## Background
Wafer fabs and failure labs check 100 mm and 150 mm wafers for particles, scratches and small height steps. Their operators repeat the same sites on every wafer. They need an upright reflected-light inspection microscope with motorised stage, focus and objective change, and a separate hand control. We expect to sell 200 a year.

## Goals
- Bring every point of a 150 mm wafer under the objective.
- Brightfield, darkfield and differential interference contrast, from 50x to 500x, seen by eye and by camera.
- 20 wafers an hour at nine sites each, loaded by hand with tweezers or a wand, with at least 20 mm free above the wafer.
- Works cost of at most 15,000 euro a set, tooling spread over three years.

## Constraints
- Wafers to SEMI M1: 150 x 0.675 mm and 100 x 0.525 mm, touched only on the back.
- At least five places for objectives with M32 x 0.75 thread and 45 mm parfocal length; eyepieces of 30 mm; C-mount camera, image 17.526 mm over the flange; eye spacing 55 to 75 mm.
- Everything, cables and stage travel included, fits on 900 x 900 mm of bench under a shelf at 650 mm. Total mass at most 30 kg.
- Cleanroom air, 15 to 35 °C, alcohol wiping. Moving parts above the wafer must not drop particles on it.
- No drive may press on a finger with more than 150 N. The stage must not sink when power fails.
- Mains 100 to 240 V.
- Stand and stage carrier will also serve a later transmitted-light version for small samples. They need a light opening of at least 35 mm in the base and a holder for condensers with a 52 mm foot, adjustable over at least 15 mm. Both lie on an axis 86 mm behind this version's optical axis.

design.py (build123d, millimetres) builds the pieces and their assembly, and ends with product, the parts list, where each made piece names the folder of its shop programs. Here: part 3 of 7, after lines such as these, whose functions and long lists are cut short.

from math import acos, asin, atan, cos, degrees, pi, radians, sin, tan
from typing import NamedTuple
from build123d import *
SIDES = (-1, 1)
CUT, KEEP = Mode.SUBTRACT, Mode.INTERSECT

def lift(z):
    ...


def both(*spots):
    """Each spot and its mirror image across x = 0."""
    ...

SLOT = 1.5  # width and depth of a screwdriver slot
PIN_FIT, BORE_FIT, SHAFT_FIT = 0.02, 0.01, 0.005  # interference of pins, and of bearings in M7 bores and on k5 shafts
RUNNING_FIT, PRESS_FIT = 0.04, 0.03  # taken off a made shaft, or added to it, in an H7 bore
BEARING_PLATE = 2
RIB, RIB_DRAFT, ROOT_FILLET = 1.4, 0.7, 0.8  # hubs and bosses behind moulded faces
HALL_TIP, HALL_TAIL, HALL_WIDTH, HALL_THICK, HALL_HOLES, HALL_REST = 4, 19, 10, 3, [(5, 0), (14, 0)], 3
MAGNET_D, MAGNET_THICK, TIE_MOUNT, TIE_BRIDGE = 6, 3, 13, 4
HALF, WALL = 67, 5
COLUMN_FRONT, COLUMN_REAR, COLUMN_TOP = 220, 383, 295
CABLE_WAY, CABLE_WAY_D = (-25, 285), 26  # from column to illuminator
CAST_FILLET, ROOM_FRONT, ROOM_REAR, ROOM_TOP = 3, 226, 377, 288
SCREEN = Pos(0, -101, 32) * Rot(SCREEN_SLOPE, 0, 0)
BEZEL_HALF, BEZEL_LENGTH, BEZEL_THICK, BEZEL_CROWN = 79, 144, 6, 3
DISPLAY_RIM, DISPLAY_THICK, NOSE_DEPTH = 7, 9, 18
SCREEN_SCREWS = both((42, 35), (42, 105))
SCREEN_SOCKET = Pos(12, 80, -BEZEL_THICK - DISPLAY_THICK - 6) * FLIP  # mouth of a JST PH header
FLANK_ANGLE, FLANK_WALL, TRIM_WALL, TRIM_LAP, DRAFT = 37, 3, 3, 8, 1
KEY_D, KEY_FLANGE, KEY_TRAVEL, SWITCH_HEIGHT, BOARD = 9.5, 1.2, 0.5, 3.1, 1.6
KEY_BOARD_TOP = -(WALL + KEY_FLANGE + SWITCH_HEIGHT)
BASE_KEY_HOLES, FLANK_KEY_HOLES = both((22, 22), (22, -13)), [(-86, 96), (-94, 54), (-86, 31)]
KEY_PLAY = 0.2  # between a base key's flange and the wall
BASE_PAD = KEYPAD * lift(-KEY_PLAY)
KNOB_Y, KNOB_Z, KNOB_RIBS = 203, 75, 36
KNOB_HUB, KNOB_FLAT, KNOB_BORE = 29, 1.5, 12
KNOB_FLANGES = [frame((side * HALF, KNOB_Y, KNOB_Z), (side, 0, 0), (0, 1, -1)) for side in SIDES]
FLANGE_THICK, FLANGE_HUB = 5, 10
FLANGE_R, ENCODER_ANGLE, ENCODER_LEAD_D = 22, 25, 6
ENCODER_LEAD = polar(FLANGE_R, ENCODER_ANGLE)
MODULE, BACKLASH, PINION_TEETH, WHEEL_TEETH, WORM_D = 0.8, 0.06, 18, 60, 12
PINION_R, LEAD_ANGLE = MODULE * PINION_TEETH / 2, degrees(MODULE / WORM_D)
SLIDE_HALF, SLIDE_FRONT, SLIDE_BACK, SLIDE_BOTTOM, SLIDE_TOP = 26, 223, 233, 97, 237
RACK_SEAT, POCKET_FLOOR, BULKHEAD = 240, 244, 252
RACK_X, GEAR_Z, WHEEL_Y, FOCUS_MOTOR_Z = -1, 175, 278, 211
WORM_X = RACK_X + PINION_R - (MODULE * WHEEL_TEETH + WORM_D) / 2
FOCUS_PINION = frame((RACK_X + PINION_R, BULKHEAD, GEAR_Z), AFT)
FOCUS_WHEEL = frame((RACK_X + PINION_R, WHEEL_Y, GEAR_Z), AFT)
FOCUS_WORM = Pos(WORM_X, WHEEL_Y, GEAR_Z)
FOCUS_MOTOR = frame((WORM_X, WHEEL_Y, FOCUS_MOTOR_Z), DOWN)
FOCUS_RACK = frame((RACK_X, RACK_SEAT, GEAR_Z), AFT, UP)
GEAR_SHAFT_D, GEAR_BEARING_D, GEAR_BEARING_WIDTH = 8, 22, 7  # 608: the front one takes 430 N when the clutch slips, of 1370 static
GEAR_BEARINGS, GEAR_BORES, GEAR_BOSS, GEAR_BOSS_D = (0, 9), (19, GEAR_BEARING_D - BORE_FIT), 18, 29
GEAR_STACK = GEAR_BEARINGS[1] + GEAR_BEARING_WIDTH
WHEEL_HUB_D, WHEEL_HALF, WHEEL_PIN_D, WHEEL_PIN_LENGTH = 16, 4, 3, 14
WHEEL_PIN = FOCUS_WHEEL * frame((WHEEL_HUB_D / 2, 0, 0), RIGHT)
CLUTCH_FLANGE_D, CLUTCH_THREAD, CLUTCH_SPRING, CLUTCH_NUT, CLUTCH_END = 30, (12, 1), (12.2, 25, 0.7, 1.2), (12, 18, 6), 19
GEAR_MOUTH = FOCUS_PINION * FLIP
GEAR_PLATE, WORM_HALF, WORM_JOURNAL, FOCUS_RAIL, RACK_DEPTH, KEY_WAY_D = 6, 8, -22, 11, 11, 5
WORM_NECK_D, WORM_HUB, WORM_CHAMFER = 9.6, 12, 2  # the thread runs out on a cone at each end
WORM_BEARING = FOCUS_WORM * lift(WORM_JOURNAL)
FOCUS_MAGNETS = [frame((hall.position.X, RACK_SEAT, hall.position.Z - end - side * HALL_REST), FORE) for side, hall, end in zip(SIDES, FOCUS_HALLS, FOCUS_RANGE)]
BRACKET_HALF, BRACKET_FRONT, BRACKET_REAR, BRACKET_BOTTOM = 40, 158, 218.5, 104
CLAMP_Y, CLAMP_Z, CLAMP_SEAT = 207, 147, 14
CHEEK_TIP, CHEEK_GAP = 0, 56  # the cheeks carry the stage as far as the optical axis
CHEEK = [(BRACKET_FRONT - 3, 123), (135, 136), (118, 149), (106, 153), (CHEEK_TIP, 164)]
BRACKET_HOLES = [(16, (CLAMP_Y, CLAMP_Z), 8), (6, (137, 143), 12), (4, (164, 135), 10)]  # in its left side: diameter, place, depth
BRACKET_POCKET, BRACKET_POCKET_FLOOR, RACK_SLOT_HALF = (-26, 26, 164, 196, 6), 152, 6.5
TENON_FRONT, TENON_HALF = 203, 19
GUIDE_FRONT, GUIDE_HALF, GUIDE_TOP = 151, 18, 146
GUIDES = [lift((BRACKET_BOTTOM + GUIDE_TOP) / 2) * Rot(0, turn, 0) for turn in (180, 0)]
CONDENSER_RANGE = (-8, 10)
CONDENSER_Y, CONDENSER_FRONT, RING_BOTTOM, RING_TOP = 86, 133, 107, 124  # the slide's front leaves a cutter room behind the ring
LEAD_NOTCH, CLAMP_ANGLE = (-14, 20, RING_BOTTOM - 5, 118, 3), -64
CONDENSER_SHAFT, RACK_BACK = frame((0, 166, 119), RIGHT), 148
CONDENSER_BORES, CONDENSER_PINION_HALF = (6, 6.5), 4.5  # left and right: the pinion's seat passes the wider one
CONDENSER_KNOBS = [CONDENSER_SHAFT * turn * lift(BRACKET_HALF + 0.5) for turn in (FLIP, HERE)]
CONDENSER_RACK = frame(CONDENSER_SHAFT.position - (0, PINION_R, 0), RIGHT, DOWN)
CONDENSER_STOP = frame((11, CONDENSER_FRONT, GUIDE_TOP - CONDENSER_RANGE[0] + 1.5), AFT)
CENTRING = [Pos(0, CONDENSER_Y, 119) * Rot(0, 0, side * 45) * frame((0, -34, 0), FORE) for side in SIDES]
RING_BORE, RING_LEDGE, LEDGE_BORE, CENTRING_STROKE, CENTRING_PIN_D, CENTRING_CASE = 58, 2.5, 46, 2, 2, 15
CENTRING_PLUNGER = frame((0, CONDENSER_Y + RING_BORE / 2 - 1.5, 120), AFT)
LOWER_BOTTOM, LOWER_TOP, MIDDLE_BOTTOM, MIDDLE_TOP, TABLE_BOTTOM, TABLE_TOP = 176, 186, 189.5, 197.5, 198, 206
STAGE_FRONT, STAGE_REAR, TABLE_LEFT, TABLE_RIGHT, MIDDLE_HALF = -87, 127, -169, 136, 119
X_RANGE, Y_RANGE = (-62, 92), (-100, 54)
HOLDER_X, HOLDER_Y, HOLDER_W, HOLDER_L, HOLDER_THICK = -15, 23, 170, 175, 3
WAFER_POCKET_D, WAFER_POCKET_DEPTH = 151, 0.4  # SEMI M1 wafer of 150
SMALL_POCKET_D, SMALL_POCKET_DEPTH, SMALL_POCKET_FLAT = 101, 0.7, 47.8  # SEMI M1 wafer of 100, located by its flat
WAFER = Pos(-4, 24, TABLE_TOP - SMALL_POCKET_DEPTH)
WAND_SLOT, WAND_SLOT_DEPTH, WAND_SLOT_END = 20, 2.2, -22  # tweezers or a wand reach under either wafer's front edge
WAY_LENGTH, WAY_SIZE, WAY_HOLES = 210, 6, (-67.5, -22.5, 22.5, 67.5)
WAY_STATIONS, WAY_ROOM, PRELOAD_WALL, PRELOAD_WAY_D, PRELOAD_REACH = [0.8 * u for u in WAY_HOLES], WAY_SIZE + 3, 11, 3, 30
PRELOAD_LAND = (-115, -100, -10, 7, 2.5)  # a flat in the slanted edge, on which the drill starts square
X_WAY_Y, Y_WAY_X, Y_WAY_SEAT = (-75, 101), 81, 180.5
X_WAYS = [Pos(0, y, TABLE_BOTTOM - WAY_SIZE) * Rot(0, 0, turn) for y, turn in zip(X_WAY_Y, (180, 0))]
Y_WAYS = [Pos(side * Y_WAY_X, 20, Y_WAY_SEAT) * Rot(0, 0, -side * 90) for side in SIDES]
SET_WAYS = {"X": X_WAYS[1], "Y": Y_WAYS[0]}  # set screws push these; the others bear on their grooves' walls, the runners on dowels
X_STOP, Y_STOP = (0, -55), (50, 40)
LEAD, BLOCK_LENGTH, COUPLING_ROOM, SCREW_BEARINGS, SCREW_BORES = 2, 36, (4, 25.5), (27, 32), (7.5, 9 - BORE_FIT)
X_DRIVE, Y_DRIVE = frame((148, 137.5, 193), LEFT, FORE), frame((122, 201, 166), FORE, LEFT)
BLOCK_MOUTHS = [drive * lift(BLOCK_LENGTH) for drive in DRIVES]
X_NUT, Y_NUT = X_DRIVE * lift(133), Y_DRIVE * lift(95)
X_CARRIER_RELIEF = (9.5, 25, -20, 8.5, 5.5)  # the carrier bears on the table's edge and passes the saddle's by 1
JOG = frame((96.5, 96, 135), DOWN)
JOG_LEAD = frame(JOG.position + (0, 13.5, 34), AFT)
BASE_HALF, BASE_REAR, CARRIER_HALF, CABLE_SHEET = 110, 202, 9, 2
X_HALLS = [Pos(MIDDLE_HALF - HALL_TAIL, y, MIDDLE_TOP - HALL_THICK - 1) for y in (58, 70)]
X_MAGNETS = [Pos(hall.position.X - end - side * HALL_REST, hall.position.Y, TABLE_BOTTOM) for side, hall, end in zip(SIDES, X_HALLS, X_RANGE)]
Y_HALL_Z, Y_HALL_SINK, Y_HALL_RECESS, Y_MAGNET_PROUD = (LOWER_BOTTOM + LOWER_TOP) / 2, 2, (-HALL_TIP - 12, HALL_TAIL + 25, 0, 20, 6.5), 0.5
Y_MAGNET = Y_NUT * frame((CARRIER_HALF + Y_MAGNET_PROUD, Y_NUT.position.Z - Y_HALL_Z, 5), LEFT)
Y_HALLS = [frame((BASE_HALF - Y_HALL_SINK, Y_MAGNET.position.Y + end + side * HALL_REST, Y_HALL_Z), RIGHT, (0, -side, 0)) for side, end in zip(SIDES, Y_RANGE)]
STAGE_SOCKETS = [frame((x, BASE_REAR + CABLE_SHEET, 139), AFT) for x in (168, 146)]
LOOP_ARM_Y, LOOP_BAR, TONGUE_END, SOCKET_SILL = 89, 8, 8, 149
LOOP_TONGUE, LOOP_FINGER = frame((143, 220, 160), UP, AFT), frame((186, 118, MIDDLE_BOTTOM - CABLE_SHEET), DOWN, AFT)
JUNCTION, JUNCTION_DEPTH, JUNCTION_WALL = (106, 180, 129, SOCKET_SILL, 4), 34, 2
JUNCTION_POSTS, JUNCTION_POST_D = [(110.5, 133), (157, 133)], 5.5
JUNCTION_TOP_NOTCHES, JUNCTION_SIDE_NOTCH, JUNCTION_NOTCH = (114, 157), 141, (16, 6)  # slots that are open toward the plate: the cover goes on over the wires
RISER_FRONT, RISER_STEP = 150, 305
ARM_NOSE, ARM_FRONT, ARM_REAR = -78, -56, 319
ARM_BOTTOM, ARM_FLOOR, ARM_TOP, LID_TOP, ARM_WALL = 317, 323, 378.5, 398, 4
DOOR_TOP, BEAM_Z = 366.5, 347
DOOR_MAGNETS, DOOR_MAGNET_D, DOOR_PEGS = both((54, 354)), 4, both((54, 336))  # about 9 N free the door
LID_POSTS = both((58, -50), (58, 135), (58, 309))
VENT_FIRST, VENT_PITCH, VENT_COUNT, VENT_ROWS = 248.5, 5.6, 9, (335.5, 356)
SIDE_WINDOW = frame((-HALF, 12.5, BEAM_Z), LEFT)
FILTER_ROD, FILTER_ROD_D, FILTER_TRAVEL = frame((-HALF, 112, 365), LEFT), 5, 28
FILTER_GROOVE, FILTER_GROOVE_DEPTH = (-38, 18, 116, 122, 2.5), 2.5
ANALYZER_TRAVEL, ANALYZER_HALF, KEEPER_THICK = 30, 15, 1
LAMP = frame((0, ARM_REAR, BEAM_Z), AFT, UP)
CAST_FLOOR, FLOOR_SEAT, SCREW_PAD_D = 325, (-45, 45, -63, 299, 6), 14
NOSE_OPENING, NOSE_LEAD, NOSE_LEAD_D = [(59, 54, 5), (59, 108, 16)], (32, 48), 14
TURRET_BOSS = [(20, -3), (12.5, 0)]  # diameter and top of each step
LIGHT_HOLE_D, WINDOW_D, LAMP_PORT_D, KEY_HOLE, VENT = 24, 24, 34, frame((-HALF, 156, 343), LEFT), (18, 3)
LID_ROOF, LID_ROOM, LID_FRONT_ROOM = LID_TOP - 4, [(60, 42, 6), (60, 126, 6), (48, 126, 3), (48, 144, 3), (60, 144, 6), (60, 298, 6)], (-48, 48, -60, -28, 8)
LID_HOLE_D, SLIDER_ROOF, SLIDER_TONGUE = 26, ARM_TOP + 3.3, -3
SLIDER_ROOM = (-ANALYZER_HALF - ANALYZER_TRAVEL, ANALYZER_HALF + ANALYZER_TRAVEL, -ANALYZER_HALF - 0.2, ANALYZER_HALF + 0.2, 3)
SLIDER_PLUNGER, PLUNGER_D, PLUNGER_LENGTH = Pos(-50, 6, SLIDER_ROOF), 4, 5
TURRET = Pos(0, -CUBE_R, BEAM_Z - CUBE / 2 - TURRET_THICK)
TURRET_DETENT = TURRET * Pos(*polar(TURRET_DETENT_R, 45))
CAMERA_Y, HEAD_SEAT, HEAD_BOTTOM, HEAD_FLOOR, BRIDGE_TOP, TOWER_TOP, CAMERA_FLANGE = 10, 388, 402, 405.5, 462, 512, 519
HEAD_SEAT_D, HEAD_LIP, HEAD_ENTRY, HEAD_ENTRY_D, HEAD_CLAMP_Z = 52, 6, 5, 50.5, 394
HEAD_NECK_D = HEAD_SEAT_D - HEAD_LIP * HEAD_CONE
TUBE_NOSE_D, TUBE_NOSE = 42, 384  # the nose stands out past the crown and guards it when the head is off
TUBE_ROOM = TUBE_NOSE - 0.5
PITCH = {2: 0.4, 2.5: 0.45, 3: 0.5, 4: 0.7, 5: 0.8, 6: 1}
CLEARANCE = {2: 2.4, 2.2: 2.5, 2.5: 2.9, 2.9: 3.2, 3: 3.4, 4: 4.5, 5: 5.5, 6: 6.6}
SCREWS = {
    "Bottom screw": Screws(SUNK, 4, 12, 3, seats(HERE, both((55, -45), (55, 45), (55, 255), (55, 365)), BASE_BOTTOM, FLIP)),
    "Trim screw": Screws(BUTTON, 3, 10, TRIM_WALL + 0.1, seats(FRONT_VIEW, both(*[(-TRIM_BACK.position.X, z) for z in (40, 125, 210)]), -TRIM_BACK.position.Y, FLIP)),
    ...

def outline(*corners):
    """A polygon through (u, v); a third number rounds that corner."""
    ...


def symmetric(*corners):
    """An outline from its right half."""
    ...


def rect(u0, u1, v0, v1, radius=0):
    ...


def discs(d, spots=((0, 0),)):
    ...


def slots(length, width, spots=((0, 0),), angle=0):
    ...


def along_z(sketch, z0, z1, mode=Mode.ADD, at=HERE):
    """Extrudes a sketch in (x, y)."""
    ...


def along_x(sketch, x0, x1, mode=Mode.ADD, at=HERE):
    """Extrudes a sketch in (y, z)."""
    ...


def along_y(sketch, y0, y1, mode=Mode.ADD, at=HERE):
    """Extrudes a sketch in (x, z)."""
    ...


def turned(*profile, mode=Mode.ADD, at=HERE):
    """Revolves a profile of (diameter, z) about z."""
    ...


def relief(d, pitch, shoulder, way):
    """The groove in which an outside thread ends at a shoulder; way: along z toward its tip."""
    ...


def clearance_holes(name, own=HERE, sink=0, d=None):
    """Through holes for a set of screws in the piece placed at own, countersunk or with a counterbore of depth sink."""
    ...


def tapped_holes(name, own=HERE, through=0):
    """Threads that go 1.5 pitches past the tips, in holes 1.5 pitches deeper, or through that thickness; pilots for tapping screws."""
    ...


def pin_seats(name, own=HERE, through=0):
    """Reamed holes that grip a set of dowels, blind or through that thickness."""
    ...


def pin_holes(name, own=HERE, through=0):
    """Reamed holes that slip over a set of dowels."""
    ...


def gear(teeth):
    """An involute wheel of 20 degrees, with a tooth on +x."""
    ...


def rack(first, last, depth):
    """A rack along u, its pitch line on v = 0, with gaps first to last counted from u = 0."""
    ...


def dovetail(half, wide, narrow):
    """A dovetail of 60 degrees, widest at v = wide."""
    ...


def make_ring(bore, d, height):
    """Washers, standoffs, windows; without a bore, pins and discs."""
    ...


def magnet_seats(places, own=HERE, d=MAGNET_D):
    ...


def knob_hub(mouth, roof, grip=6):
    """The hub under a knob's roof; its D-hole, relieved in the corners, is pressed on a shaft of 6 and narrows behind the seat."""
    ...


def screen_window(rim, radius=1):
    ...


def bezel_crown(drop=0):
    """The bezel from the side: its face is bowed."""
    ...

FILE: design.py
def make_screen_housing():
    with BuildPart() as housing:
        with BuildSketch(Plane.YZ):
            with BuildLine():
                belly = ThreePointArc((1, -BEZEL_THICK), (BEZEL_LENGTH / 2, -40), (BEZEL_LENGTH, -BEZEL_THICK))
                Line(belly @ 1, belly @ 0)
            make_face()
        extrude(amount=BEZEL_HALF - 1, both=True)
        for side in SIDES:
            along_x(bezel_crown(4.2) & rect(18, BEZEL_LENGTH - 2, -10, 10), side * (BEZEL_HALF - 2.8), side * (BEZEL_HALF - 1))
        along_z(rect(-HALF - 0.3, HALF + 0.3, 0, BEZEL_LENGTH), -50, -NOSE_DEPTH, CUT)
        along_z(screen_window(DISPLAY_RIM + 0.2), -BEZEL_THICK - DISPLAY_THICK, 0, CUT)
        along_z(rect(-58, 58, 22, 111, 4) - discs(14, SCREEN_SCREWS) - slots(30, 8, [(x, y + (10 if y > 70 else -10)) for x, y in SCREEN_SCREWS], 90), -NOSE_DEPTH, 0, CUT)
        along_z(rect(3.5 - BEZEL_HALF, BEZEL_HALF - 3.5, 40, 110), -50, -NOSE_DEPTH, CUT)
        clearance_holes("Screen housing screw", SCREEN)
        clearance_holes("Bezel screw", SCREEN, sink=30)
    return housing.part


def make_screen_bezel():
    with BuildPart() as bezel:
        along_x(bezel_crown(), -BEZEL_HALF, BEZEL_HALF)
        chamfer(bezel.faces().filter_by(GeomType.CYLINDER)[0].edges(), 0.8)
        loft([lift(-2) * screen_window(0, 0), lift(BEZEL_CROWN + 1) * screen_window(2, 0)], ruled=True, mode=CUT)
        along_z(screen_window(3.2, 3), -BEZEL_THICK, -2, CUT)  # rebate for the touch glass
        for side in SIDES:
            along_x(bezel_crown(4), side * (BEZEL_HALF - 3), side * BEZEL_HALF, CUT)
        tapped_holes("Bezel screw", SCREEN)
    return bezel.part


def make_touchscreen():
    with BuildPart() as display:
        along_z(screen_window(DISPLAY_RIM), -BEZEL_THICK - DISPLAY_THICK, -BEZEL_THICK)
        along_z(screen_window(3, 3), -BEZEL_THICK, -2.2)
        along_z(rect(-6, 6, -2.3, 2.3), -6, 0, at=SCREEN_SOCKET)
    return display.part


def make_key():
    with BuildPart() as key:
        turned((0, 2), (KEY_D, 2, 1.5), (KEY_D, -WALL), (KEY_D + 2, -WALL), (KEY_D + 2, -WALL - KEY_FLANGE), (0, -WALL - KEY_FLANGE))
    return key.part


def make_key_holder():
    with BuildPart() as holder:
        along_x(outline((-19, -15), (34, -15), (34, -32), (31, -32), (31, -18, 2), (-19, -18)), -36, 36)
        along_z(discs(7, BASE_KEY_HOLES), -15, KEY_BOARD_TOP - BOARD)
        along_z(rect(-15, 15, -8, 18, 3), -18, -15, CUT)
        for side in SIDES:  # two feet stand on the cast wall and set the board's distance from it; the screws sit in slots
            along_y(outline(*[(side * x, z) for x, z in ((36, -18), (47, -18), (47, KEY_PLAY - WALL), (43, KEY_PLAY - WALL), (43, -15), (36, -15))]), 2, 12)
        for seat in SCREWS["Key holder screw"].seats:
            along_z(slots(CLEARANCE[3] + 3, CLEARANCE[3]), -3, 0, CUT, BASE_PAD.inverse() * seat)
        tapped_holes("Base key screw", BASE_PAD)
    return holder.part


def make_port_cap():
    with BuildPart() as cap:
        turned((0, 2.5), (62, 2.5, 1.5), (62, 0), (39.8, 0), (39.8, -4), (38.8, -4.5), (0, -4.5))
    return cap.part


def make_base_stud():
    with BuildPart() as stud:
        turned((0, 6), (10, 6), (11, 5.5), (11, 0), (4, 0), (4, -4.5), (3, -5), (0, -5))
        relief(4, PITCH[4], 0, -1)
        along_z(slots(14, SLOT), 6 - SLOT, 6, CUT)
    return stud.part


# ---------------------------------------------------------------- focus


def make_knob_flange():
    with BuildPart() as flange:
        turned((9, -3), (11.95, -3), (11.95, 0), (68, 0), (68, FLANGE_THICK, 1.5), (30, FLANGE_THICK), (30, FLANGE_HUB), (13 - BORE_FIT, FLANGE_HUB), (13 - BORE_FIT, FLANGE_THICK), (9, FLANGE_THICK))
        along_z(discs(ENCODER_LEAD_D, [ENCODER_LEAD]), 0, FLANGE_THICK, CUT)  # encoder lead
        clearance_holes("Flange screw", KNOB_FLANGES[1])
        tapped_holes("Focus encoder screw", KNOB_FLANGES[1])
    return flange.part


def make_encoder_grommet():
    bore, d = 2.6, ENCODER_LEAD_D + 0.3
    with BuildPart() as grommet:  # it lines the lead's way through flange and wall
        turned((bore, -WALL - 2), (d - 1.3, -WALL - 2), (d, -WALL), (d, FLANGE_THICK), (9, FLANGE_THICK), (9, FLANGE_THICK + 1, 0.5), (bore, FLANGE_THICK + 1))
    return grommet.part


def make_knob_shaft():
    shoulder, end = HALF + FLANGE_THICK, HALF + KNOB_HUB + 9
    with BuildPart() as shaft:
        along_z(discs(6 + SHAFT_FIT), -end, end)
        chamfer(shaft.edges().filter_by(GeomType.CIRCLE), 0.5)
        along_z(discs(8), -shoulder, shoulder)
        for side in SIDES:  # flats that drive the knobs
            along_z(rect(KNOB_FLAT, 4, -4, 4), side * (HALF + KNOB_HUB), side * end, CUT)
    return shaft.part


def make_focus_knob():
    outside = [(64.5, 5.5), (60, 28, 2), (50, 32), (37, 32, ROOT_FILLET), (34, 52, 3), (0, 52)]
    with BuildPart() as knob:
        turned(*outside, (0, 49.5), (29.4, 49.5, 1), (32.4, 29.5, 2), (49, 29.5, 3), (55, 26.5, 2), (59, 5.5))
        knob_hub(KNOB_HUB, 49.5, 9.5)
        with PolarLocations(31.8, KNOB_RIBS):  # the flutes fade toward the rim
            with Locations(Location((0, 0, 19.5), (0, -8, 0))):
                Cylinder(1.75, 32, mode=CUT)
    return knob.part


def make_focus_encoder():
    with BuildPart() as case:
        turned((10.1, 0), (29, 0), (29, 2), (19, 2), (19, 8), (10.1, 8))
        along_z(discs(2.4, both((12, 0))), 0, 2, CUT)
    return case.part


def make_focus_slide():
    with BuildPart() as slide:
        along_y(rect(-SLIDE_HALF, SLIDE_HALF, SLIDE_BOTTOM, SLIDE_TOP, 2), SLIDE_FRONT, SLIDE_BACK)
        along_y(rect(-15, 15, SLIDE_BOTTOM, SLIDE_TOP), SLIDE_BACK, RACK_SEAT)
        along_y(rect(-15, RACK_X - RACK_DEPTH, SLIDE_BOTTOM, SLIDE_TOP), RACK_SEAT, RACK_SEAT + 2)  # the rack's back bears on this edge
        neck = TENON_HALF - 12 * tan(radians(30))
        along_z(symmetric((TENON_HALF, TENON_FRONT), (neck, TENON_FRONT + 12), (neck, SLIDE_FRONT)), 133, 173)
        along_x(discs(7, [(CLAMP_Y, CLAMP_Z)]), -25, -CLAMP_SEAT, CUT)  # seat of the clamp screw
        clearance_holes("Focus runner screw", sink=4.5)
        tapped_holes("Focus rack screw")
        magnet_seats(FOCUS_MAGNETS)
    return slide.part


def make_focus_rack():
    with BuildPart() as bar:
        along_z(rack(-15, 7, RACK_DEPTH), 0, 8)
        clearance_holes("Focus rack screw", FOCUS_RACK, sink=3)
    return bar.part


def make_gear_bracket():
    with BuildPart() as bracket:
        along_y(rect(-48, 48, 143, FOCUS_MOTOR_Z), BULKHEAD, BULKHEAD + GEAR_PLATE)
        along_z(discs(GEAR_BOSS_D), 0, GEAR_BOSS, at=FOCUS_PINION)
        along_z(rect(WORM_X - 22, WORM_X + 22, BULKHEAD, WHEEL_Y + 22), FOCUS_MOTOR_Z - 6, FOCUS_MOTOR_Z)
        along_z(discs(GEAR_BORES[0]), 0, GEAR_BOSS, CUT, FOCUS_PINION)
        along_z(discs(GEAR_BORES[1]), 0, GEAR_STACK, CUT, FOCUS_PINION)  # one bore for two bearings 608
        pin_holes("Gear bracket pin", through=GEAR_PLATE)
        tapped_holes("Gear bearing screw", through=GEAR_PLATE)
        along_z(discs(22.1), 0, 6, CUT, FOCUS_MOTOR)  # NEMA 17 face
        clearance_holes("Focus motor screw")
        clearance_holes("Gear bracket screw")
        clearance_holes("Worm stay screw")
    return bracket.part


def make_spacer(bores, bearings, width):
    """The ring between the outer rings of two bearings in one bore."""
    return make_ring(bores[0], round(bores[1]) - 0.1, bearings[1] - bearings[0] - width)


def make_bearing_plate(shape, bore, screws, own):
    with BuildPart() as plate:  # it holds the outer rings against their shoulder
        along_z(shape - discs(bore), 0, BEARING_PLATE)
        clearance_holes(screws, own)
    return plate.part


def make_gear_spacer():
    return make_spacer(GEAR_BORES, GEAR_BEARINGS, GEAR_BEARING_WIDTH)


def make_gear_bearing_plate():
    return make_bearing_plate(slots(42, 25, angle=90), GEAR_BORES[0], "Gear bearing screw", GEAR_MOUTH)


def make_worm_stay():
    with BuildPart() as stay:  # its bearing takes the thrust that the stage's weight puts on the worm
        along_z(symmetric((8, BULKHEAD + GEAR_PLATE - WHEEL_Y), (8, 8, 4)), -4, 4)
        turned((0, -4), (7.5, -4), (7.5, 0), (9 - BORE_FIT, 0), (9 - BORE_FIT, 4), (0, 4), mode=CUT)
        tapped_holes("Worm stay screw", WORM_BEARING)
    return stay.part


def pinion_body():
    seat, end = GEAR_SHAFT_D + SHAFT_FIT, GEAR_SHAFT_D - RUNNING_FIT / 2
    with BuildPart() as body:
        along_z(gear(PINION_TEETH), -11.5, -3)
        turned((0, -3), (11, -3), (11, 0), (seat, 0), (seat, GEAR_STACK), (end, GEAR_STACK + 1), (end, 37.5), (GEAR_SHAFT_D - 1, 38), (0, 38))
    return body.part


def make_focus_pinion():
    with BuildPart() as pinion:
        add(pinion_body())
        along_z(discs(WHEEL_PIN_D - PIN_FIT), -WHEEL_HUB_D, 0, CUT, FOCUS_PINION.inverse() * WHEEL_PIN)
    return pinion.part


def make_worm_wheel():
    twist = WHEEL_HALF * LEAD_ANGLE / (MODULE * WHEEL_TEETH / 2)  # right-handed, at the worm's lead angle
    with BuildPart() as wheel:
        loft([lift(WHEEL_HALF * side) * Rot(0, 0, twist * side) * gear(WHEEL_TEETH) for side in SIDES], ruled=True)
        along_z(discs(WHEEL_HUB_D), -WHEEL_HALF, WHEEL_HALF, CUT)
    return wheel.part

def make_clutch_hub():
    nose, journal, (d, pitch) = BULKHEAD + GEAR_STACK - WHEEL_Y, WHEEL_HUB_D - RUNNING_FIT, CLUTCH_THREAD
    back, shoulder = -WHEEL_HALF - 3, WHEEL_HALF - 1
    flange = [(11, nose), (11, back), (CLUTCH_FLANGE_D, back), (CLUTCH_FLANGE_D, -WHEEL_HALF)]
    with BuildPart() as hub:  # the wheel covers its cross pin
        turned((GEAR_SHAFT_D, nose), *flange, (journal, -WHEEL_HALF), (journal, shoulder), (d, shoulder), (d, CLUTCH_END - 0.7), (d - 1.4, CLUTCH_END), (GEAR_SHAFT_D, CLUTCH_END))
        relief(d, pitch, shoulder, 1)
        along_z(discs(WHEEL_PIN_D), -WHEEL_HUB_D - 1, 1, CUT, FOCUS_WHEEL.inverse() * WHEEL_PIN)
    return hub.part


def make_disc_spring(bore, d, thick, height):
    """As it is fitted, on its two bearing flats."""
    with BuildPart() as spring:
        turned((d - 2, 0), (d, 0), (d, thick), (bore + 2, height), (bore, height), (bore, height - thick))
    return spring.part


def make_worm(threaded=True):
    lead, slope, r = pi * MODULE, tan(radians(20)), WORM_D / 2
    half = lead / 4 + BACKLASH / 2
    section = Plane.XZ.location * outline(*[(r + v, side * (half + v * slope)) for side, v in ((-1, 1), (-1, -1.25 * MODULE), (1, -1.25 * MODULE), (1, 1))])
    groove = sweep(section, Helix(lead, lead, r), is_frenet=True)
    tip = WORM_D + 2 * MODULE
    with BuildPart() as worm:  # one start, lead angle 3.8 degrees: it holds the stage without power
        journal = [(0, WORM_JOURNAL - 0.5), (3, WORM_JOURNAL - 0.5), (4 + SHAFT_FIT, WORM_JOURNAL), (4 + SHAFT_FIT, WORM_JOURNAL + 4), (5.4, WORM_JOURNAL + 4), (5.4, WORM_JOURNAL + 5), (WORM_NECK_D, WORM_JOURNAL + 7)]
        crest = [(WORM_NECK_D, -WORM_HALF), (tip, WORM_CHAMFER - WORM_HALF), (tip, WORM_HALF - WORM_CHAMFER), (WORM_NECK_D, WORM_HALF)]
        turned(*journal, *crest, (WORM_NECK_D, WORM_HUB), (tip, WORM_HUB), (tip, 28), (5.02, 28), (5.02, 11.5), (0, 11.5), at=Rot(0, 0, 45))
        for k in range(-4, 4) if threaded else ():
            add(lift(k * lead) * groove, mode=CUT, clean=False)
        tapped_holes("Worm screw", FOCUS_WORM)
    return worm.part


def make_stage_bracket():
    root = BRACKET_FRONT + 8
    with BuildPart() as bracket:
        along_z(symmetric((BRACKET_HALF, BRACKET_FRONT, 6), (BRACKET_HALF, BRACKET_REAR)), BRACKET_BOTTOM, LOWER_BOTTOM)
        along_z(dovetail(TENON_HALF + 0.03, TENON_FRONT, TENON_FRONT + 12), BRACKET_BOTTOM, LOWER_BOTTOM, CUT)
        along_z(rect(-12.5, 12.5, TENON_FRONT, BRACKET_REAR), BRACKET_BOTTOM, LOWER_BOTTOM, CUT)
        along_x(outline((root, CHEEK[0][1]), *CHEEK, (CHEEK_TIP, LOWER_BOTTOM), (root, LOWER_BOTTOM)), -BRACKET_HALF, BRACKET_HALF)
        along_z(rect(-CHEEK_GAP / 2, CHEEK_GAP / 2, CHEEK_TIP, BRACKET_FRONT), CHEEK[0][1], LOWER_BOTTOM)
        along_z(symmetric((CHEEK_GAP / 2, CHEEK_TIP), (CHEEK_GAP / 2, BRACKET_FRONT, 5.5)), BRACKET_BOTTOM, LOWER_BOTTOM, CUT)
        along_z(rect(-RACK_SLOT_HALF, RACK_SLOT_HALF, BRACKET_FRONT, TENON_FRONT), BRACKET_BOTTOM, GUIDE_TOP, CUT)  # for rack and pinion
        along_z(rect(*BRACKET_POCKET), BRACKET_POCKET_FLOOR, LOWER_BOTTOM, CUT)
        for side, d in zip(SIDES, CONDENSER_BORES):
            along_z(discs(d), 0, side * BRACKET_HALF, CUT, CONDENSER_SHAFT)
        for d, spot, depth in BRACKET_HOLES:
            along_x(discs(d, [spot]), -BRACKET_HALF, depth - BRACKET_HALF, CUT)
        tapped_holes("Bracket clamp screw", through=21)
        tapped_holes("Stage screw")
        tapped_holes("Guide screw")
    return bracket.part


def make_condenser_guide():
    half = (GUIDE_TOP - BRACKET_BOTTOM) / 2
    with BuildPart() as guide:  # two of them form the dovetail, with the rack between them
        along_z(dovetail(GUIDE_HALF, GUIDE_FRONT, BRACKET_FRONT) & rect(5, GUIDE_HALF - 0.3, GUIDE_FRONT, BRACKET_FRONT), -half, half)
        clearance_holes("Guide screw", GUIDES[1])
    return guide.part


def make_condenser_holder():
    ring = Pos(0, CONDENSER_Y, 0)
    with BuildSketch() as light_way:  # the ledge runs out toward the front bar
        SlotCenterPoint((0, -2.5), (0, 0), LEDGE_BORE)
    with BuildPart() as holder:
        along_z(rect(-22, 22, CONDENSER_FRONT, BRACKET_FRONT - 0.3, 2), BRACKET_BOTTOM, LOWER_BOTTOM - CONDENSER_RANGE[1])
        along_z(symmetric((27, 104), (27, 112, 2.5), (32, 112, 2), (32, 142, 5), (22, 142, 3), (22, 148)), RING_BOTTOM, 117)
        along_z(discs(68), RING_BOTTOM, RING_TOP, at=ring)
        along_z(discs(RING_BORE), RING_BOTTOM + RING_LEDGE, RING_TOP, CUT, ring)
        along_z(light_way.sketch, RING_BOTTOM, RING_TOP, CUT, ring)
        along_z(discs(PLUNGER_D), 0, 8, CUT, CENTRING_PLUNGER)
        along_z(rect(-17, 17, -40, 0), RING_BOTTOM + RING_LEDGE, RING_TOP, CUT, ring)  # the condenser slides in over the front bar
        along_x(rect(*LEAD_NOTCH), 0, 40, CUT, ring)  # room for its lead
        along_z(dovetail(GUIDE_HALF + 0.09, GUIDE_FRONT - 0.05, BRACKET_FRONT), BRACKET_BOTTOM, LOWER_BOTTOM, CUT)
        along_y(rect(-4.1, 4.1, BRACKET_BOTTOM - 5, 138, 4), RACK_BACK, GUIDE_FRONT, CUT)
        along_z(discs(3 - PIN_FIT), -3, 20, CUT, CONDENSER_STOP)
        for place in CENTRING:
            along_z(discs(4), -8, 1, CUT, place)
        along_z(discs(7), 0, 3, CUT, SCREWS["Condenser clamp screw"].seats[0])
        tapped_holes("Condenser clamp screw", through=7)
        clearance_holes("Condenser rack screw", sink=30)
    return holder.part


def make_centring_plunger():
    bore, floor = CENTRING_PIN_D + 0.05, 4 + CENTRING_STROKE
    with BuildPart() as case:
        turned((bore, 0), (PLUNGER_D, 0), (PLUNGER_D, CENTRING_CASE), (0, CENTRING_CASE), (0, floor), (bore, floor))
    return case.part


def make_condenser_rack():
    with BuildPart() as bar:
        along_z(rack(-5, 5, CONDENSER_RACK.position.Y - RACK_BACK), -4, 4)
        tapped_holes("Condenser rack screw", CONDENSER_RACK)
    return bar.part


def make_pinion(teeth, width, bore):
    with BuildPart() as pinion:  # pressed on its shaft
        along_z(gear(teeth), 0, width)
        along_z(discs(bore), 0, width, CUT)
    return pinion.part


def make_condenser_pinion():
    return make_pinion(PINION_TEETH, 2 * CONDENSER_PINION_HALF, CONDENSER_BORES[0])


def make_condenser_shaft():
    end, half, seat, shoulder = BRACKET_HALF + 18, CONDENSER_PINION_HALF, CONDENSER_BORES[0] + PRESS_FIT, BRACKET_HALF - 1
    slim, wide = [d - RUNNING_FIT for d in CONDENSER_BORES]
    with BuildPart() as shaft:
        turned((0, -end), (slim, -end), (slim, -half), (seat, -half), (seat, half), (wide, half), (wide, shoulder), (slim, shoulder), (slim, end), (0, end))
        rims = shaft.edges().filter_by(GeomType.CIRCLE).sort_by(Axis.Z)
        chamfer([rims[0], rims[-1]], 0.3)
    return shaft.part


def make_condenser_knob():
    with BuildPart() as knob:
        turned((0, 0), (14, 0), (14, 5), (31, 5, 1), (29, 27, 2.5), (0, 27))
        along_z(discs(CONDENSER_BORES[0]), 0, 19, CUT)
        tapped_holes("Condenser knob screw", CONDENSER_KNOBS[1])
    return knob.part


def make_centring_screw():
    with BuildPart() as screw:
        turned((0, -8), (3, -8), (4, -7.5), (4, 1), (11, 1, 1), (11, 13, 2), (0, 13))
    return screw.part


# ---------------------------------------------------------------- stage


def preload_holes(letter):
    """Threads for a way's set screws; they are drilled from the plate's edge, across the groove."""
    tapped_holes(f"{letter} preload screw")
    along_y(discs(PRELOAD_WAY_D, [(u, WAY_SIZE / 2) for u in WAY_STATIONS]), WAY_ROOM - 1, PRELOAD_REACH, CUT, SET_WAYS[letter])


def groove_back(way):
    """A way that is set has room behind it."""
    return -WAY_SIZE - (0.3 if way in SET_WAYS.values() else 0)


def make_stage_base():
    with BuildPart() as plate:
        left = [(-45, BASE_REAR, 4), (-45, 150, 6), (-81, 130), (-81, 77, 4), (-109, 77, 2), (-109, 20), (-88, -30, 6), (-88, -58, 2), (-81, -58, 4), (-81, -92, 2)]
        right = [(81, -92, 2), (81, -58, 4), (88, -58, 2), (88, -30, 6), (BASE_HALF, -8), (BASE_HALF, BASE_REAR, 4)]
        along_z(outline(*left, *right), LOWER_BOTTOM, LOWER_TOP)
        for way in Y_WAYS:
            along_z(rect(-109, 109, groove_back(way), WAY_ROOM, 3), 0, WAY_SIZE, CUT, way)
            along_z(rect(-200, 200, -1.5, WAY_ROOM), 0, WAY_SIZE, CUT, way)
        for window in (rect(-26, 26, -56, 104, 10), rect(-22, 22, 130, 186, 10), rect(WAY_SIZE + PRELOAD_WALL - Y_WAY_X, -42, -48, 88, 10)):  # the last is for the key
            along_z(window, LOWER_BOTTOM, LOWER_TOP, CUT)
        along_z(slots(Y_RANGE[1] - Y_RANGE[0] + 4, 5, [(Y_STOP[0], Y_STOP[1] + sum(Y_RANGE) / 2)], 90), LOWER_TOP - 5, LOWER_TOP, CUT)
        along_z(discs(10, [(JOG.position.X, JOG.position.Y)]), LOWER_BOTTOM, LOWER_TOP, CUT)
        clearance_holes("Y way screw", sink=3)
        along_z(rect(*PRELOAD_LAND), Y_WAY_SEAT, LOWER_TOP, CUT)
        preload_holes("Y")
        clearance_holes("Stage screw", sink=6)
        tapped_holes("Y block screw", through=10)
        for hall in Y_HALLS:
            along_y(rect(*Y_HALL_RECESS), -HALL_WIDTH, HALL_WIDTH, CUT, hall)
        tapped_holes("Y limit screw")
        tapped_holes("Socket plate screw")
    return plate.part


def make_stage_saddle():
    with BuildPart() as plate:
        along_z(outline((-MIDDLE_HALF, STAGE_FRONT, 2), (MIDDLE_HALF, STAGE_FRONT, 2), (MIDDLE_HALF, 82, 5), (150, 82, 4), (150, STAGE_REAR, 2), (-MIDDLE_HALF, STAGE_REAR, 2)), MIDDLE_BOTTOM, MIDDLE_TOP)
        for side in SIDES:  # ribs for the Y runners
            along_z(rect(side * Y_WAY_X, side * (Y_WAY_X + 11), STAGE_FRONT, STAGE_REAR), Y_WAY_SEAT + WAY_SIZE, MIDDLE_BOTTOM)
        for way in X_WAYS:
            along_z(rect(-200, 200, groove_back(way), WAY_ROOM), 0, WAY_SIZE, CUT, way)
        rear = X_WAY_Y[1] - WAY_SIZE - PRELOAD_WALL
        along_z(outline((-70, -44, 10), (40, -44, 10), (40, 54, 4), (68, 54, 10), (68, rear, 10), (-70, rear, 10)), MIDDLE_BOTTOM, MIDDLE_TOP, CUT)
        near, far = [hall.position for hall in X_HALLS]
        along_z(rect(near.X - HALL_TIP - 2, MIDDLE_HALF + 5, near.Y - 6, far.Y + 6, 3.5), near.Z, MIDDLE_TOP, CUT)  # for the X limit switches
        along_z(discs(4 - PIN_FIT, [X_STOP, Y_STOP]), MIDDLE_BOTTOM, MIDDLE_TOP, CUT)
        clearance_holes("X way screw")
        preload_holes("X")
        pin_seats("Y runner pin")
        tapped_holes("Y runner screw")
        for name in ("X block screw", "Y carrier screw", "X limit screw", "Loop arm screw"):
            tapped_holes(name, through=8)
    return plate.part


def holder_outline(play=0):
    return rect(-HOLDER_W / 2 - play, HOLDER_W / 2 + play, -HOLDER_L / 2 - play, HOLDER_L / 2 + play, 4)


def make_stage_table():
    with BuildPart() as plate:
        along_z(outline((TABLE_LEFT, STAGE_FRONT, 16), (TABLE_RIGHT, STAGE_FRONT, 16), (TABLE_RIGHT, 24, 4), (178, 24, 3), (178, STAGE_REAR, 3), (TABLE_LEFT, STAGE_REAR, 4)), TABLE_BOTTOM, TABLE_TOP)
        chamfer(plate.faces().sort_by(Axis.Z)[-1].edges(), 0.4)
        along_z(holder_outline(0.1), -HOLDER_THICK, 0, CUT, Pos(HOLDER_X, HOLDER_Y, TABLE_TOP))
        along_y(rect(-WAND_SLOT / 2, WAND_SLOT / 2, -WAND_SLOT_DEPTH, 0), STAGE_FRONT, HOLDER_Y, CUT, Pos(WAFER.position.X, 0, TABLE_TOP))  # the holder's wand slot runs out at the front
        along_z(rect(-74, 74, -66, 40, 10), -8, 0, CUT, Pos(HOLDER_X, HOLDER_Y, TABLE_TOP))
        along_z(slots(X_RANGE[1] - X_RANGE[0] + 4, 5, [(X_STOP[0] - sum(X_RANGE) / 2, X_STOP[1])]), TABLE_BOTTOM, TABLE_BOTTOM + 3, CUT)
        along_z(discs(3, [(-111, -22), (-106, -27), (76, -30)]), TABLE_BOTTOM, TABLE_TOP, CUT)  # for specimen clips
        tapped_holes("X runner screw")
        pin_seats("X runner pin")
        tapped_holes("X carrier screw")
        magnet_seats(X_MAGNETS)
    return plate.part


def make_wafer_holder():
    small = Pos(WAFER.position.X - HOLDER_X, WAFER.position.Y - HOLDER_Y)
    with BuildSketch() as nest:
        Circle(SMALL_POCKET_D / 2)
        split(bisect_by=Plane.XZ.offset(SMALL_POCKET_FLAT), keep=Keep.BOTTOM)
        fillet(nest.vertices().group_by(Axis.Y)[0], 10)
    with BuildPart() as holder:
        along_z(holder_outline(), -HOLDER_THICK, 0)
        along_z(discs(WAFER_POCKET_D), -WAFER_POCKET_DEPTH, 0, CUT)
        along_z(nest.sketch, -SMALL_POCKET_DEPTH, 0, CUT, small)
        along_z(rect(-WAND_SLOT / 2, WAND_SLOT / 2, -HOLDER_L, WAND_SLOT_END, 9), -WAND_SLOT_DEPTH, 0, CUT, small)
    return holder.part


def make_wafer():
    with BuildPart() as wafer:  # SEMI M1: 100 x 0.525, flat 32.5
        along_z(discs(100), 0, 0.525)
        along_z(rect(-20, 20, -51, -47.3), 0, 1, CUT)
    return wafer.part


def make_motor_block():
    with BuildPart() as block:
        along_z(outline((-10, -10), (24, -10), (24, -3.5), (10, -3.5), (10, 10), (-10, 10)), 0, BLOCK_LENGTH)
        along_z(rect(-10, 10.5, -10, 10), *COUPLING_ROOM, CUT)
        along_z(discs(15.1), 0, COUPLING_ROOM[0], CUT)  # NEMA 8 face
        along_z(discs(SCREW_BORES[0]), COUPLING_ROOM[1], BLOCK_LENGTH, CUT)
        along_z(discs(SCREW_BORES[1]), SCREW_BEARINGS[0], BLOCK_LENGTH, CUT)  # one bore for two bearings 684
        tapped_holes("X bearing screw", X_DRIVE)
        clearance_holes("X motor screw", X_DRIVE, d=2.2)
        clearance_holes("X block screw", X_DRIVE)
    return block.part


def make_screw_spacer():
    return make_spacer(SCREW_BORES, SCREW_BEARINGS, 4)


def make_screw_bearing_plate():
    return make_bearing_plate(slots(21, 12), SCREW_BORES[0], "X bearing screw", BLOCK_MOUTHS[0])


def make_lead_screw():
    with BuildPart() as screw:
        turned((0, 17), (4, 17), (4, BLOCK_LENGTH), (5.4, BLOCK_LENGTH), (6, BLOCK_LENGTH + 0.5), (6, 212), (5, 213), (0, 213))
    return screw.part


def make_lead_nut():
    with BuildPart() as nut:
        turned((6.1, 0), (10, 0), (10, 10), (12, 10), (12, 17), (6.1, 17))
    return nut.part


def make_coupling():
    with BuildPart() as coupling:
        turned((4, 7), (12, 7), (12, 25), (5.5, 25), (5.5, SCREW_BEARINGS[0]), (4, SCREW_BEARINGS[0]))
    return coupling.part


def make_x_nut_carrier():
    with BuildPart() as carrier:
        along_z(rect(-8, 10.5, -6.4, 12.5), 0, 10)
        along_z(rect(6.5, 10.5, 5, 12.5), 10, 30)
        along_z(rect(*X_CARRIER_RELIEF), 0, 30, CUT)
        along_z(discs(10), 0, 10, CUT)
        clearance_holes("X carrier screw", X_NUT)
    return carrier.part


def make_y_nut_carrier():
    with BuildPart() as carrier:
        along_x(outline((8, 0), (8, 10), (-19.5, 10), (-19.5, 20), (-23.5, 20), (-23.5, 0)), -CARRIER_HALF, CARRIER_HALF)
        magnet_seats([Y_MAGNET], Y_NUT)
        along_z(discs(10), 0, 10, CUT)
        clearance_holes("Y carrier screw", Y_NUT)
    return carrier.part


def make_stage_stalk():
    top = JOG.position.Z - LOWER_BOTTOM
    with BuildPart() as stalk:
        turned((5, 0), (26, 0), (27, -0.5), (27, top), (10, top), (10, top - 8), (9, top - 8.5), (5, top - 8.5))
        relief(10, 1, top, -1)
        along_z(discs(4), -13.5, 0, CUT, JOG.inverse() * JOG_LEAD)  # the encoder's lead leaves at the back
        tapped_holes("Stage encoder screw", JOG)
    return stalk.part


def make_loop_arm():
    x, y, _ = LOOP_FINGER.position
    half = LOOP_BAR / 2
    with BuildPart() as arm:  # it carries the moving end of the X drive's cable loop
        bar = outline((132.5, LOOP_ARM_Y - half, 2), (x + half, LOOP_ARM_Y - half, 12), (x + half, y + TONGUE_END, 2), (x - half, y + TONGUE_END, 2), (x - half, LOOP_ARM_Y + half, 4), (132.5, LOOP_ARM_Y + half, 2))
        along_z(bar, MIDDLE_BOTTOM - CABLE_SHEET, MIDDLE_BOTTOM)
        clearance_holes("Loop arm screw")
    return arm.part


def make_socket_plate():
    x, y, z = LOOP_TONGUE.position
    back, sill = BASE_REAR + CABLE_SHEET, SOCKET_SILL
    with BuildPart() as plate:  # its tongue carries the fixed end of the loop
        along_y(outline((60, LOWER_TOP, 2), (60, LOWER_BOTTOM, 4), (100, 129, 10), (180, 129, 4), (180, sill, 4), (108, sill, 4), (108, LOWER_TOP, 2)), BASE_REAR, back)
        tongue = outline((BASE_REAR, sill), (BASE_REAR, z, 2 * CABLE_SHEET), (y + TONGUE_END, z), (y + TONGUE_END, z - CABLE_SHEET), (back, z - CABLE_SHEET, CABLE_SHEET), (back, sill))
        along_x(tongue, x - LOOP_BAR / 2, x + LOOP_BAR / 2)
        for socket in STAGE_SOCKETS:
            along_z(discs(12.3), -CABLE_SHEET, 0, CUT, socket)
        clearance_holes("Socket plate screw")
        clearance_holes("Junction screw")
    return plate.part


def make_junction_cover():
    left, right, bottom, top, corner = JUNCTION
    wall, front = JUNCTION_WALL, BASE_REAR - JUNCTION_DEPTH
    room = rect(left + wall, right - wall, bottom + wall, top - wall, corner - wall) - slots(JUNCTION_POST_D + 4, JUNCTION_POST_D, [(x, z - 2) for x, z in JUNCTION_POSTS], 90)
    with BuildPart() as cover:  # it shuts in the sockets' solder cups and the loops of wire before them
        along_y(rect(*JUNCTION), front, BASE_REAR)
        fillet(cover.faces().sort_by(Axis.Y)[0].edges(), wall)
        along_y(room, front + wall, BASE_REAR, CUT)
        along_z(slots(*JUNCTION_NOTCH, [(x, BASE_REAR) for x in JUNCTION_TOP_NOTCHES], 90), top - wall, top, CUT)
        along_x(slots(*JUNCTION_NOTCH, [(BASE_REAR, JUNCTION_SIDE_NOTCH)]), left, left + wall, CUT)
        tapped_holes("Junction screw")
    return cover.part


def make_stage_knob():
    with BuildPart() as knob:
        turned((23, 0.5), (27, 0.5), (27, 28, 1.5), (0, 28), (0, 26), (23, 26))
        knob_hub(15, 26)
    return knob.part


# ---------------------------------------------------------------- illuminator


def make_riser():
    rear = COLUMN_REAR + TRIM_WALL
    with BuildPart() as riser:
        along_x(outline((RISER_FRONT, COLUMN_TOP, 6), (rear, COLUMN_TOP), (rear, RISER_STEP), (ARM_REAR, RISER_STEP), (ARM_REAR, ARM_BOTTOM), (RISER_FRONT, ARM_BOTTOM)), -HALF, HALF)
        along_z(rect(-42, 42, 158, 311, 8), COLUMN_TOP + 4, ARM_BOTTOM, CUT)
        along_z(discs(CABLE_WAY_D, [CABLE_WAY]), COLUMN_TOP, ARM_BOTTOM, CUT)
        clearance_holes("Riser screw", sink=7)
        tapped_holes("Illuminator screw")
    return riser.part


def arm_plan(inset=0, rear=ARM_REAR, corner=6):
    """The illuminator from above, with its bowed front."""
    half, front = HALF - inset, ARM_FRONT - 1 + inset / 2
    with BuildSketch() as plan:
        with BuildLine():
            Polyline((-half, front), (-half, rear), (half, rear), (half, front))
            ThreePointArc((half, front), (0, ARM_NOSE + inset), (-half, front))
        make_face()
        fillet(plan.vertices().group_by(Axis.Y)[0], corner)
    return plan.sketch


def arm_room(top=ARM_TOP):
    """The cored room of the illuminator, round the posts for the lid's screws."""
    with BuildSketch() as plan:
        add(arm_plan(ARM_WALL, ARM_REAR - ARM_WALL))
        for (x, y), (reach, fore, aft) in zip(LID_POSTS, [post for post in ((9, 30, 7), (5, 6, 6), (5, 6, 12)) for _ in SIDES]):
            side = x / abs(x)
            add(rect(x - side * reach, side * (HALF + 5), y - fore, y + aft, 4), mode=CUT)
        offset(amount=-CAST_FILLET - 0.5)
        offset(amount=CAST_FILLET + 0.5)
    with BuildPart() as room:
        along_z(plan.sketch, CAST_FLOOR, top)
        fillet(room.faces().sort_by(Axis.Z)[0].edges(), CAST_FILLET)
    return room.part


def vent_spots():
    return [(VENT_FIRST + k * VENT_PITCH, z) for k in range(VENT_COUNT) for z in VENT_ROWS]


def make_illuminator_housing():
    with BuildPart() as housing:
        along_z(arm_plan(), ARM_BOTTOM, ARM_TOP)
        add(arm_room(), mode=CUT)
        chamfer(housing.faces().sort_by(Axis.Z)[-1].edges(), 0.5)
        along_z(rect(-HALF, HALF, ARM_NOSE, ARM_FRONT), ARM_BOTTOM, DOOR_TOP, CUT)
        # Floor: milled seat, turret boss, light hole, room for the nosepiece
        along_z(rect(*FLOOR_SEAT), ARM_FLOOR, CAST_FLOOR, CUT)
        along_z(rect(*FILTER_GROOVE), ARM_FLOOR - FILTER_GROOVE_DEPTH, CAST_FLOOR, CUT)
        for seat in SCREWS["Illuminator screw"].seats:
            along_z(discs(SCREW_PAD_D), 0, CAST_FLOOR - ARM_FLOOR, CUT, seat)
        for d, top in TURRET_BOSS:
            along_z(discs(d), ARM_FLOOR - TURRET.position.Z, top, at=TURRET)
        along_z(discs(6), -13, 0, CUT, TURRET)
        for opening in (discs(LIGHT_HOLE_D), symmetric(*NOSE_OPENING), discs(NOSE_LEAD_D, [NOSE_LEAD]), discs(CABLE_WAY_D, [CABLE_WAY])):
            along_z(opening, ARM_BOTTOM, CAST_FLOOR, CUT)
        for side in SIDES:
            along_x(slots(*VENT, vent_spots(), 90), side * HALF, side * (HALF - ARM_WALL - 1), CUT)
        along_z(discs(5), -ARM_WALL, 0, CUT, KEY_HOLE)  # a key reaches the field stop here
        along_z(discs(WINDOW_D), -ARM_WALL, 0, CUT, SIDE_WINDOW)
        along_z(discs(10), -ARM_WALL, 0, CUT, FILTER_ROD)
        along_z(discs(LAMP_PORT_D), -ARM_WALL, 0, CUT, LAMP)
        along_y(discs(DOOR_MAGNET_D + 0.1, DOOR_MAGNETS), ARM_FRONT, ARM_FRONT + MAGNET_THICK, CUT)
        along_y(discs(4.2, DOOR_PEGS), ARM_FRONT, ARM_FRONT + 8, CUT)
        for name in ("Illuminator screw", "Nosepiece screw", "Lamp tube screw"):
            clearance_holes(name)
        tapped_holes("Lid screw")
        along_z(discs(PLUNGER_D), ARM_BOTTOM - TURRET.position.Z, 0, CUT, TURRET_DETENT)
        # Dowels put head, nosepiece, stops and field lens on one axis
        pin_seats("Lid pin")
        pin_holes("Nosepiece pin", through=ARM_FLOOR - ARM_BOTTOM)
        for name in ("Stop mount pin", "Lens stand pin"):
            pin_seats(name, through=ARM_FLOOR - ARM_BOTTOM)
        for name in ("Stop mount screw", "Lens stand screw", "Stool screw", "Turret sensor screw"):
            tapped_holes(name, through=ARM_FLOOR - ARM_BOTTOM)
    return housing.part


def make_illuminator_lid():
    with BuildPart() as front:
        loft([lift(ARM_TOP + 2) * arm_plan(0, 120), lift(LID_TOP) * arm_plan(4, 120, 14)], ruled=True)
        fillet(front.faces().sort_by(Axis.Z)[-1].edges(), 3)
    with BuildPart() as lid:
        # The shoulders of the rear part fall away toward the tapered front
        along_y(symmetric((HALF, ARM_TOP), (HALF, LID_TOP, 3)), 10, ARM_REAR)
        along_x(outline((10, ARM_TOP + 2), (104, LID_TOP + 1), (10, LID_TOP + 1)), -HALF, HALF, CUT)
        along_z(arm_plan(0, 120), ARM_TOP, ARM_TOP + 2)
        add(front.part)
        chamfer(lid.faces().sort_by(Axis.Z)[0].edges(), 0.5)
        along_z(symmetric(*LID_ROOM), ARM_TOP, LID_ROOF, CUT)
        along_z(rect(*LID_FRONT_ROOM), ARM_TOP, LID_ROOF, CUT)
        turned((0, HEAD_SEAT), (HEAD_SEAT_D, HEAD_SEAT), (HEAD_NECK_D, HEAD_SEAT + HEAD_LIP), (HEAD_NECK_D, LID_TOP), (0, LID_TOP), mode=CUT)
        along_z(discs(HEAD_ENTRY_D, [(HEAD_ENTRY, 0)]), HEAD_SEAT, LID_TOP, CUT)
        along_z(slots(TUBE_NOSE_D + 1 + HEAD_ENTRY, TUBE_NOSE_D + 1, [(HEAD_ENTRY / 2, 0)]), TUBE_ROOM, HEAD_SEAT, CUT)  # room for the tube lens
        pin_holes("Lid pin")
        along_z(discs(LID_HOLE_D), ARM_TOP, LID_TOP, CUT)
        along_z(rect(*SLIDER_ROOM), ARM_TOP, SLIDER_ROOF, CUT)
        along_z(rect(-HALF, 0, SLIDER_TONGUE - 0.2, SLIDER_ROOM[3]), ARM_TOP, SLIDER_ROOF, CUT)
        along_z(discs(PLUNGER_D - 3 * PIN_FIT), 0, PLUNGER_LENGTH, CUT, SLIDER_PLUNGER)
        along_z(discs(PLUNGER_D - 0.3), PLUNGER_LENGTH, PLUNGER_LENGTH + 2, CUT, SLIDER_PLUNGER)
        clearance_holes("Lid screw", sink=8)
        clearance_holes("Head clamp screw")
        along_z(discs(8), -1.5, 6, CUT, SCREWS["Head clamp screw"].seats[0])
        tapped_holes("Head clamp screw", through=12)
        tapped_holes("Keeper screw")
    return lid.part


def make_turret_door():
    with BuildPart() as door:
        along_z(arm_plan(), ARM_BOTTOM, DOOR_TOP - 0.5)
        along_z(arm_plan(3) & rect(-48, 48, ARM_NOSE, 0), 327, DOOR_TOP, CUT)
        along_z(rect(1.5 - HALF, HALF - 1.5, ARM_NOSE, ARM_FRONT), ARM_BOTTOM, DOOR_TOP, KEEP)
        along_x(outline((ARM_FRONT - 2, ARM_BOTTOM), (ARM_NOSE, 325.5), (ARM_NOSE, ARM_BOTTOM)), -HALF, HALF, CUT)
        along_y(discs(DOOR_MAGNET_D + 0.1, DOOR_MAGNETS), ARM_FRONT - 3, ARM_FRONT, CUT)
        along_y(discs(4, DOOR_PEGS), ARM_FRONT, ARM_FRONT + 7)
    return door.part


def make_analyzer_slider():
    with BuildPart() as slider:
        along_z(rect(-ANALYZER_HALF, ANALYZER_HALF + ANALYZER_TRAVEL, -ANALYZER_HALF, ANALYZER_HALF, 3.5), 0.05, 3.05)
        along_z(rect(-HALF - 1, 0, SLIDER_TONGUE, ANALYZER_HALF), 0.05, 3.05)
        along_x(rect(-7, 28, -4, 5, 1.5), -HALF - 6, -HALF - 0.3)
        along_z(discs(22, [(0, 0), (ANALYZER_TRAVEL, 0)]), 0, 4, CUT)
        along_z(discs(25.1, [(ANALYZER_TRAVEL, 0)]), 1.5, 4, CUT)
        along_z(discs(2, [(SLIDER_PLUNGER.position.X + shift, SLIDER_PLUNGER.position.Y) for shift in (0, ANALYZER_TRAVEL)]), 0, 4, CUT)  # detents
    return slider.part


def make_slider_plunger():
    with BuildPart() as case:
        turned((3.05, 0), (PLUNGER_D, 0), (PLUNGER_D, PLUNGER_LENGTH - 0.8), (3, PLUNGER_LENGTH), (0, PLUNGER_LENGTH), (0, 3.2), (3.05, 3.2))
    return case.part

def make_slider_keeper():
    with BuildPart() as keeper:
        along_z(rect(-48, 48, -25, 25, 3), ARM_TOP - KEEPER_THICK, ARM_TOP)
        along_z(discs(24), ARM_TOP - KEEPER_THICK, ARM_TOP, CUT)
        clearance_holes("Keeper screw")
    return keeper.part
